**Background**

We build 2U rack servers. Three 80 mm fans in a rack across the chassis blow towards the processors and memory, but much of the air slips over and round them. We need an air shroud: a duct that makes the air pass through the heat sinks and memory. Service staff take it out whenever they work on the board. We need 20,000 a year.

**Goals**

- Carry the air for 350 W at a 15 K rise, at 2 m/s or less in the empty duct.
- Lose under 10% of the flow through leaks.
- In normal running (45 Pa), leave at most 3 mm above the heat sinks and 15 mm beside the cooled parts, touching neither.
- Stay put at full fan speed (70 Pa).
- Go in and out without tools, with 20 N or less.
- Load the closed lid with 10 N or less.
- Weigh under 130 g.
- Cost under €3 each, with tooling under €10,000.

**Constraints**

- 5 to 70 °C; UL 94 V-0; electrically insulating.
- Heights above the chassis floor: board 6 mm, heat sink tops 78, lid 86, fan rack top 80 to 82.
- Distances behind the rack's locating slots, and across from its far groove:
  - Slots: 14 x 2 mm, 40 and 206 mm across, in a 2 mm thick top.
  - Upright grooves: 1.5 mm wide, 5 deep, open at the top and rear. Mouths are 5 mm behind at 0 across, and 20 behind at 239 across. Outboard of the far groove the rack is 76 mm high.
  - Board's front edge: 45 mm behind.
  - Cooled parts: 120 to 200 mm behind, 30 to 200 across; and 240 to 340 behind, 30 to 140 across.
  - Connectors: beyond 215 mm across from 120 behind, and beyond 155 across from 245 behind.
- Our shop does sheet metal, machining, die cutting, hot forming and assembly. Suppliers offer mouldings, extrusions, films, foams, adhesives, fasteners and springs.

**Design reasoning**

**What the air asks for**

Air takes up about 1.2 kJ per cubic metre and kelvin, so 350 W at a 15 K rise needs 350 / (1.2 x 15) = 19.4 l/s. At 2 m/s that is a free section of at least 9,700 mm². The tight place is the rear, where the connectors leave little width.

The loads are small but act on large surfaces. The roof will be about 56,000 mm², so 45 Pa over all of it would lift with 2.5 N. That is more than a light duct weighs. The lid has to help hold it down.

**A channel that borrows the board as its floor**

A closed tube would need a floor under the heat sinks, which are fixed to the board. So the shroud is an upside-down channel, open at both ends and below, and it drops straight over the parts.

In plan, a straight duct loses either way. One 134 mm wide misses much of the front group of parts; one 192 mm wide runs into the rear connectors. I keep the far wall straight and step the near one. The roof is 215.5 mm wide at the inlet, 191 mm over the front group and 132 mm at the rear, and 340 mm long before the inlet ramp.

The roof's underside is 79.5 mm above the chassis floor, 1.5 mm over the heat sinks. At the rear the walls, less one taped lap, leave 132.4 x 73.5 = 9,730 mm², so the air runs at 2.0 m/s. With the walls 12 mm closer together it would run at 2.2 m/s. They stand 11.8 mm from the rear parts on either side, and the near one clears the connectors by 2.4 mm.

**Film, because of the mass and the tooling budget**

- **Moulding:** a wall of 1.5 mm, which could fill over this length, would weigh about 230 g. The mould would also cost far more than a cutting die, against a limit of €10,000.
- **Aluminium:** 0.5 mm sheet would weigh about 171 g and conducts above a live board.
- **Polycarbonate film:** black V-0 grade, 0.76 mm thick. About 1,270 cm² x 0.076 cm x 1.2 g/cm³ gives 116 g.

Film of 1 mm would weigh 152 g. Film of 0.5 mm would have only 28% of the bending stiffness, and the roof has none to spare.

**One blank, and the corners that would overlap**

The simplest blank hangs every wall from the roof. It fails at the two hollow corners of the stepped side: walls over 70 mm high, laid flat on both sides of such a corner, overlap.

So only the far, front and rear walls hang from the roof. The jog, the middle wall and the slanted return wall follow the front wall as one strip, joined by upright creases. Laid flat, this strip passes the rear wall's edge with 11 mm between them.

The strip then needs tying to the roof. The middle wall has a 12 mm flap that turns in under the roof, and the return wall ends in a 12 mm lap inside the rear wall. Each takes a bought strip of double-sided acrylic foam tape, 70 x 10 x 0.4 mm. The flap and lap are set back by the tape's thickness, so the walls stay square. Rivets would need holes and another operation, yet the flap cannot do without them, because tape alone would creep under its load.

**Getting over the fan rack**

The rack's top, at 80 to 82 mm, is higher than the roof's underside, so a flat roof would butt against it. A higher roof would open a way over the heat sinks. Instead the roof rises in a 29 mm ramp at 20°, then falls in a 14 mm lip at 10°.

Free, the crest stands at 90.3 mm. The lid at 86 mm presses it down by 4.3 mm, which closes the way over the roof and holds the front on the board. A foam strip could do this too, but it is one more thing to buy and stick on; the ramp comes with the blank.

At 30° the crest would stand at 95 mm and be pressed down 9 mm, over twice as far, with the force rising to match. The side walls' creases stop 15 mm short of the ramp, so that the stiff corners do not hold it and it can spring.

**Locating without screws**

On the near side a tab 28 mm long continues the front wall. It turns out by 7°, which brings its end to the groove, and reaches past the board's edge to the chassis floor. On the far side the wall flares out at 36° for 33 mm to gather air from the rack's full width, and ends in a 14 mm flange. The last 3 mm or so of tab and flange sit in the grooves and set the shroud sideways.

Two 12 mm tabs on the lip drop into the 14 mm slots and stop it from moving rearward. The surfaces facing the fans add up to about 8,700 mm², so 70 Pa pushes with only 0.6 N. A small hook on the flange lies over the rack's end and carries no load. Three 19 x 13 mm windows cross the roof near the outlet.

**Cutting and folding**

One stroke of a steel-rule die cuts the outline and windows. At 20,000 a year this keeps tooling to a die and a folding jig. The die asks for slots of 3 mm or more and rounded inside corners.

Each of the 17 creases is folded hot over a form, so that it keeps its angle. The inside radius is 0.8 mm, just over one film thickness. Where a crease ends inside the blank, it stands on a neck of 1.5 mm or more with a 1 mm root radius, so that the fold does not start a tear.

**Order of assembly**

1. Cut the blank and strip the waste.
2. Fold the hook, lip tabs, lip and ramp.
3. Fold the flap, lap, upright creases, locating tab and flange.
4. Fold the stepped wall down so that its flap lies under the roof, then the far wall, and the rear wall last, over the lap.
5. When cold, spring each lap open, lay in the tape and press it shut.
6. Try the shroud in a dummy chassis.

**Check against the brief**

- **Air speed:** missed at the 35 °C intake that the shroud is specified for. With air at room temperature, 19.4 l/s through 9,730 mm² makes 2.0 m/s at the narrowest section. That leaves no margin for warm air, which takes up less heat per cubic metre. At 35 °C it takes up about 1.15 kJ, and the speed is 2.1 m/s. The outlet needs about 10,150 mm², or 6 mm more width; how to fit that clear of the connectors and within 15 mm of the parts has to be worked out.
- **Leaks under 10%:** missed by estimate. I estimate 6% through seams and reliefs. That leaves out the openings round the flare, which has no roof, and above the near tab. At 45 Pa the flare's open triangle alone passes 0.6 x 8.7 m/s x 265 mm² = 1.4 l/s, another 7%, so both places must be closed with film that leaves the ramp free to spring. The shape of that film has to be worked out.
- **3 mm above the heat sinks:** missed in running. It is 1.5 mm at rest, but I estimate that 45 Pa lifts the roof by up to about 4 mm, which makes 5.5 mm. Firm V-0 foam pads, 5 mm thick, must stop the roof against the lid after 0.7 mm; their number and places have to be worked out. At rest the taped flap's edge also reaches 2 mm over the front parts, with only 0.3 mm under it, so whether it touches them has to be tested.
- **15 mm beside the parts:** to be tested. The widest gap is 11.8 mm at rest. A lean of 2.2° at 45 Pa would add 2.8 mm at the wall's foot, which makes 14.6 mm. The same lean would bring the rear wall's foot against the connectors, 2.4 mm away, so that wall must be stiffened or its foot held. The way to do it is still open, and the test must cover that too.
- **Staying put at 70 Pa:** missed. By estimate the outlet lifts until the roof meets the lid, 5.7 mm up. A chassis catch through the windows could hold it down, but soft V-0 foam pads over the outlet's walls, kept squeezed by the lid, will do it without one; firm pads with 0.7 mm of play would let the feet rise and leak. The model below doesn't have the wider outlet, the film round the flare and above the near tab, the pads, the stiffened or held rear wall, the flap's rivets or the eased ramp yet, and all of them hold up its release.
- **No tools:** met, as it drops into slots and grooves that are open at the top, and only the lid holds it down. **20 N by hand:** to be tested; the shroud itself weighs 1.1 N.
- **10 N on the lid:** to be tested. I estimate 1 N on an 80 mm rack and 6 N on an 82 mm one. The pads may add about 3 N in all, which makes 9 N, so the soft ones must be chosen to press no harder than that.
- **Mass:** met as drawn, 116 g against 130 g, which leaves 14 g for the changes. Their mass must still be summed.
- **V-0 and insulating:** met by the film grade. The foam tape's flame rating is still to be confirmed with its supplier.
- **5 to 70 °C:** to be tested, for the creases and tape under lasting load.
- **Price and tooling:** not costed; quotes for the film, die and jig, and a time for the 17 folds, are needed before release. The single blank, the die and the two strips of tape serve both; the pads and rivets will add to the price.

Two more weak spots come with these choices. The roots of the ramp's reliefs see an estimated 18 to 25 MPa for as long as the lid is shut. That is well below the film's 60 MPa yield but above the 14 MPa I would allow for good, so the ramp will relax. Longer reliefs or a lower ramp must bring the stress under that limit, and their sizes have yet to be found. The edge of the flap's tape sees about 7 kPa at 45 Pa, against 1.7 kPa allowed for a lasting load. V-0 plastic rivets must take that load, clear of the heat sinks; their size and places have to be worked out, as the tape fills nearly all of the flap. Both weak spots go on the first-sample test list.

design.py (build123d, millimetres) builds the pieces and their assembly, and ends with product, the parts list, where each made piece names the folder of its shop programs. Its other words: joins: how the copies of a body hold; order: each copy with the way it comes from, and how far; show: about six seconds of the product at work; stands: false if it is held, hung or bolted down; mounted: what a wall, door or bench holds; part_of: the larger machine; limbs: a latch, tab or flap that bends as part of its piece; yearly: how many are made in a year; spec: the ratings, loads, sizes and flows of such a product; tools: tool points with their payload.

FILE: design.py
"""Air shroud for a 2U server: one die-cut blank of black polycarbonate film, folded into a duct."""
from math import asin, degrees, radians, sin, tan

from build123d import *


# The server, from its floor at z = 0; the fan rack's top lies at 80 to 82
BOARD_Z, LID_Z = 6, 86
SOCKET_H, SINK_H, SINK_GAP = 8, 64, 1.5

FILM = 0.76
BEND_R = 0.8
CORNER_R = 1.5
RELIEF = 3  # the narrowest slot of a steel-rule die
NECK, ROOT_R = 1.5, 1  # a crease that ends inside the blank stands on a neck with a round root

# Roof: x runs from the outlet to the inlet, y = 0 is its straight edge
CEILING_Z = BOARD_Z + SOCKET_H + SINK_H + SINK_GAP
ROOF_L = 340
OUTLET_W = 132
INLET_W = 215.5
WINDOW_L, WINDOW_W = 19, 13
WINDOW_X, WINDOW_Y = 27, -58.5  # the middle one
WINDOW_PITCH, WINDOWS = 39, 3

# Walls: all feet stand level on the motherboard.
WALL_H = CEILING_Z - BEND_R - BOARD_Z
FRONT_L = 53
JOG_L, JOG_TURN = 30, 55
MIDDLE_L = 99
RETURN_TURN = 70
FLAP_MARGIN = 9
LAP_W = 12  # of the flap under the roof, and of the lap inside the rear wall
TAPE_L, TAPE_W, TAPE_T = 70, 10, 0.4

# Inlet: the lid presses the crest down, the lip then lies on the fan rack, and two tabs drop into slots behind the fans.
RAMP_L, RAMP_RISE = 29, 20
RAMP_RELIEF = 15  # the walls' creases end short of the ramp, so that it can spring
LIP_L, LIP_FALL = 14, 10
LIP_TAB_W, LIP_TAB_L = 12, 8
LIP_TABS = (13.5, 179.5)  # from the lip's far end

# Locating tab, flange and hook: they go into the fan rack, whose grooves are the chassis maker's own
TAB_L, TAB_TOP, TAB_R, TAB_TURN = 28, 23, 4, 7
FLARE_L, FLARE_TURN = 33.4, 36
FLARE_TOP = 3  # below the far wall's crease, behind the ramp
FLANGE_L, FLANGE_TURN = 14, 46
HOOK_W, HOOK_L, HOOK_FOLD = 5, 6, 80
FINGER_W, FINGER_L, FINGER_FOLD = 3, 3, 30

ROOF_Z = CEILING_Z + FILM
ROOF = Plane.XY.offset(ROOF_Z)
CREASE_END = ROOF_L - RAMP_RELIEF
RAMP_W = INLET_W - 2 * NECK
RAMP_PRESS = round(RAMP_RISE - degrees(asin((LID_Z - ROOF_Z) / (RAMP_L + FILM))), 1)


def rearward(start, length, turn=0):
    """The next point along the stepped side of the roof, turned inward."""
    return start + Vector(-length, 0).rotate(Axis.Z, -turn)


JOG_OUT = Vector(ROOF_L - FRONT_L, -INLET_W)
JOG_IN = rearward(JOG_OUT, JOG_L, JOG_TURN)
STEP_OUT = rearward(JOG_IN, MIDDLE_L)
RETURN_L = (-OUTLET_W - STEP_OUT.Y) / sin(radians(RETURN_TURN))
STEP_IN = rearward(STEP_OUT, RETURN_L, RETURN_TURN)


def setback(turn):
    """What a wall loses of its length at a hollow corner of the roof."""
    return (2 * BEND_R + FILM) * tan(radians(turn / 2))


def panel(plane, *corners):
    """Adds a flat panel whose outer face lies on the plane. A corner is (u, v), or (u, v, radius)."""
    with BuildSketch(plane) as outline:
        Polygon(*[corner[:2] for corner in corners], align=None)
        for u, v, radius in (corner for corner in corners if len(corner) == 3):
            fillet(outline.vertices().sort_by_distance((u, v))[0], radius)
    extrude(outline.sketch, amount=FILM, dir=-plane.z_dir)


def flap(plane, width, length, radius=CORNER_R):
    """Adds a rectangular panel whose free corners are round."""
    panel(plane, (0, 0), (width, 0), (width, length, radius), (0, length, radius))


def relief(plane, at, length, width=2 * NECK):
    """Cuts a round-cornered notch, centred on a point of a panel's edge."""
    with BuildSketch(plane) as notch:
        with Locations(at):
            RectangleRounded(length, width, ROOT_R)
    extrude(notch.sketch, amount=FILM, dir=-plane.z_dir, mode=Mode.SUBTRACT)


def crease(plane, a, b, angle):
    """Adds a crease left of a panel's edge a-b; a positive angle folds toward the inside of the duct.
    Returns the plane of the next panel: its origin at a, u along the crease, v away from it."""
    a, b, out = plane.from_local_coords(a), plane.from_local_coords(b), plane.z_dir
    with BuildSketch(Plane(a, b - a, (b - a).cross(out))) as section:
        Rectangle((b - a).length, FILM, align=(Align.MIN, Align.MAX))
    axis = Axis(a - out * (BEND_R + FILM), a - b) if angle > 0 else Axis(a + out * BEND_R, b - a)
    revolve(section.sketch, axis, abs(angle))
    return Plane(axis.position + (a - axis.position).rotate(axis, abs(angle)), b - a, out.rotate(axis, abs(angle)))


def make_shroud():
    with BuildPart() as shroud:
        # Roof and windows, and the reliefs where the walls' creases end
        with BuildSketch(ROOF) as roof:
            Polygon((0, 0), (0, -OUTLET_W), STEP_IN, STEP_OUT, JOG_IN, JOG_OUT, (ROOF_L, -INLET_W), (ROOF_L, 0), align=None)
            fillet(roof.vertices().sort_by_distance(JOG_IN)[0], CORNER_R)
            with Locations((WINDOW_X, WINDOW_Y)), GridLocations(0, WINDOW_PITCH, 1, WINDOWS):
                RectangleRounded(WINDOW_L, WINDOW_W, CORNER_R, mode=Mode.SUBTRACT)
        extrude(amount=-FILM)
        relief(ROOF, (STEP_IN.X - RELIEF / 2, -OUTLET_W), RELIEF)
        relief(ROOF, JOG_OUT, 2 * (RELIEF + NECK))
        for y in (0, -INLET_W):
            relief(ROOF, (ROOF_L, y), 2 * RAMP_RELIEF)

        # Rear wall
        rear_l = STEP_IN.X - RELIEF
        flap(crease(ROOF, (rear_l, -OUTLET_W), (0, -OUTLET_W), 90), rear_l, WALL_H)

        # Front wall
        front_l = FRONT_L - RAMP_RELIEF
        hinge_l = front_l - RELIEF - NECK
        front = crease(ROOF, (CREASE_END, -INLET_W), (CREASE_END - hinge_l, -INLET_W), 90)
        panel(front, (0, 0), (front_l, 0), (front_l, WALL_H), (-RAMP_RELIEF, WALL_H), (-RAMP_RELIEF, TAB_TOP),
              (NECK - RAMP_RELIEF, TAB_TOP, ROOT_R), (NECK - RAMP_RELIEF, NECK, CORNER_R), (0, NECK, ROOT_R))
        relief(front, (hinge_l + RELIEF / 2, 0), RELIEF)

        # Locating tab: it passes the board's edge and stands on the chassis floor
        root_h = WALL_H - TAB_TOP
        tab_h = root_h + BOARD_Z
        tab = crease(front, (-RAMP_RELIEF, TAB_TOP), (-RAMP_RELIEF, WALL_H), -TAB_TURN)
        panel(tab, (0, 0), (root_h, 0), (root_h, NECK, ROOT_R), (tab_h, NECK, CORNER_R), (tab_h, TAB_L, TAB_R), (0, TAB_L, TAB_R))

        # Jog
        jog_l = JOG_L - setback(JOG_TURN)
        jog = crease(front, (front_l, WALL_H), (front_l, 0), JOG_TURN)
        panel(jog, (0, 0), (WALL_H, 0), (WALL_H, jog_l), (0, jog_l))

        # Middle wall, with the flap that is taped under the roof between two reliefs
        middle_l, flap_h = MIDDLE_L - setback(JOG_TURN), WALL_H - FILM - TAPE_T
        flap_ends = (FLAP_MARGIN, middle_l - FLAP_MARGIN)
        middle = crease(jog, (0, jog_l), (WALL_H, jog_l), -JOG_TURN)
        panel(middle, (0, 0), (WALL_H, 0), (WALL_H, flap_ends[0]), (flap_h, flap_ends[0]),
              (flap_h, flap_ends[1]), (WALL_H, flap_ends[1]), (WALL_H, middle_l), (0, middle_l))
        for v in (flap_ends[0] - RELIEF / 2, flap_ends[1] + RELIEF / 2):
            relief(middle, (flap_h, v), 2 * RELIEF, RELIEF)
        flap(crease(middle, (flap_h, flap_ends[1]), (flap_h, flap_ends[0]), 90), middle_l - 2 * FLAP_MARGIN, LAP_W)

        # Return wall: it closes the step from board to roof, and its lap is taped inside the rear wall
        back_l = RETURN_L - setback(RETURN_TURN) + (FILM + TAPE_T) / sin(radians(RETURN_TURN))
        back = crease(middle, (0, middle_l), (WALL_H, middle_l), RETURN_TURN)
        panel(back, (0, 0), (WALL_H, 0), (WALL_H, back_l), (0, back_l))
        flap(crease(back, (0, back_l), (WALL_H, back_l), -RETURN_TURN), WALL_H, LAP_W)

        # Ramp, lip and lip tabs
        ramp = crease(ROOF, (ROOF_L, -NECK), (ROOF_L, NECK - INLET_W), -RAMP_RISE)
        panel(ramp, (0, 0), (RAMP_W, 0), (RAMP_W, RAMP_L), (0, RAMP_L))
        lip = crease(ramp, (0, RAMP_L), (RAMP_W, RAMP_L), RAMP_RISE + LIP_FALL)
        necks = [corner for u in LIP_TABS for corner in
                 ((u, LIP_L, ROOT_R), (u, LIP_L + NECK), (u + LIP_TAB_W, LIP_L + NECK), (u + LIP_TAB_W, LIP_L, ROOT_R))]
        panel(lip, (0, 0), (RAMP_W, 0), (RAMP_W, LIP_L, CORNER_R), *necks[::-1], (0, LIP_L, CORNER_R))
        for u in LIP_TABS:
            flap(crease(lip, (u, LIP_L + NECK), (u + LIP_TAB_W, LIP_L + NECK), 90 - LIP_FALL), LIP_TAB_W, LIP_TAB_L)

        # Far wall: plain along its middle
        far = crease(ROOF, (0, 0), (CREASE_END, 0), 90)
        panel(far, (0, 0), (CREASE_END, 0), (CREASE_END, FLARE_TOP, ROOT_R), (ROOF_L, FLARE_TOP), (ROOF_L, WALL_H),
              (0, WALL_H, CORNER_R))

        # Flare, flange and hook
        flare_h, hook_v = WALL_H - FLARE_TOP, FLANGE_L - HOOK_W
        flare = crease(far, (ROOF_L, WALL_H), (ROOF_L, FLARE_TOP), -FLARE_TURN)
        panel(flare, (0, 0), (flare_h, 0), (flare_h, FLARE_L), (0, FLARE_L))
        flange = crease(flare, (0, FLARE_L), (flare_h, FLARE_L), FLANGE_TURN)
        panel(flange, (0, 0), (flare_h, 0), (flare_h, hook_v, ROOT_R), (flare_h + NECK, hook_v), (flare_h + NECK, FLANGE_L),
              (0, FLANGE_L, CORNER_R))
        hook = crease(flange, (flare_h + NECK, FLANGE_L), (flare_h + NECK, hook_v), -HOOK_FOLD)
        finger_v = HOOK_L - FINGER_W
        panel(hook, (0, 0), (HOOK_W, 0), (HOOK_W, HOOK_L, CORNER_R), (-NECK, HOOK_L), (-NECK, finger_v), (0, finger_v, ROOT_R))
        flap(crease(hook, (-NECK, finger_v), (-NECK, HOOK_L), -FINGER_FOLD), FINGER_W, FINGER_L, ROOT_R)
    return shroud.part


def make_tape():
    with BuildPart() as tape:
        Box(TAPE_L, TAPE_W, TAPE_T, align=(Align.CENTER, Align.CENTER, Align.MAX))
    return tape.part


if __name__ == "__main__":
    shroud, tape = make_shroud(), make_tape()
    assembly = Compound(children=[
        Location((0, 0, 0)) * shroud,  # Shroud-1
        Location((JOG_IN.X - MIDDLE_L / 2, JOG_IN.Y + LAP_W / 2, CEILING_Z)) * tape,  # Tape-1
        Location((STEP_IN.X - RELIEF - TAPE_W / 2, -OUTLET_W - BEND_R, BOARD_Z + WALL_H / 2), (90, 0, 90)) * tape,  # Tape-2
    ])

product = {
    "name": "2U server air shroud",
    "yearly": 20000,
    "pieces": {
        "Shroud": {"folder": "shroud", "material": "PC V0", "finish": "black plastic"},
        "Tape": {"bought": f"double-sided acrylic foam tape {TAPE_W} x {TAPE_T}, {TAPE_L} long",
                 "material": "foam", "finish": "dark grey plastic", "grams": 0.2},
    },
    "joins": [["Tape-1", "Shroud-1", "glue"], ["Tape-2", "Shroud-1", "glue"]],
    # After the last fold each lap is sprung open by hand, takes its tape from the side, and is pressed shut.
    "order": [{"put": ["Shroud-1"]},
              {"put": ["Tape-1"], "from": [0, -1, 0], "travel": 30},
              {"put": ["Tape-2"], "from": [0, 0, -1], "travel": 80}],
    # The closing lid rides up the ramp and presses it down, which keeps the walls on the board
    "limbs": [{"name": "ramp", "of": "Shroud-1", "range": [0, RAMP_PRESS],
               "box": [[ROOF_L, -INLET_W, CEILING_Z - NECK], [ROOF_L + 2 * RAMP_L, 0, ROOF_Z + RAMP_L]],
               "at": [ROOF_L, -INLET_W / 2, ROOF_Z], "axis": [0, 1, 0]}],
    "show": [{"move": {"ramp": RAMP_PRESS}, "seconds": 1.5}, {"move": {"ramp": 0}, "seconds": 1.5}] * 2,
    "stands": False,
    "mounted": ["Shroud-1"],
    "part_of": "2U server",
    "spec": {
        "air": {"in": [1, 0, 0], "watts": 350, "rise": 15, "inlet": 35, "m_s": 2},
        "swap": {"pull": [0, 0, 1], "grip": "Shroud-1", "tools": False},  # no latch: the server's lid keeps it in
        "celsius": [5, 70],
        "size": [388, 247, 90],
        "grams": 116,
    },
}
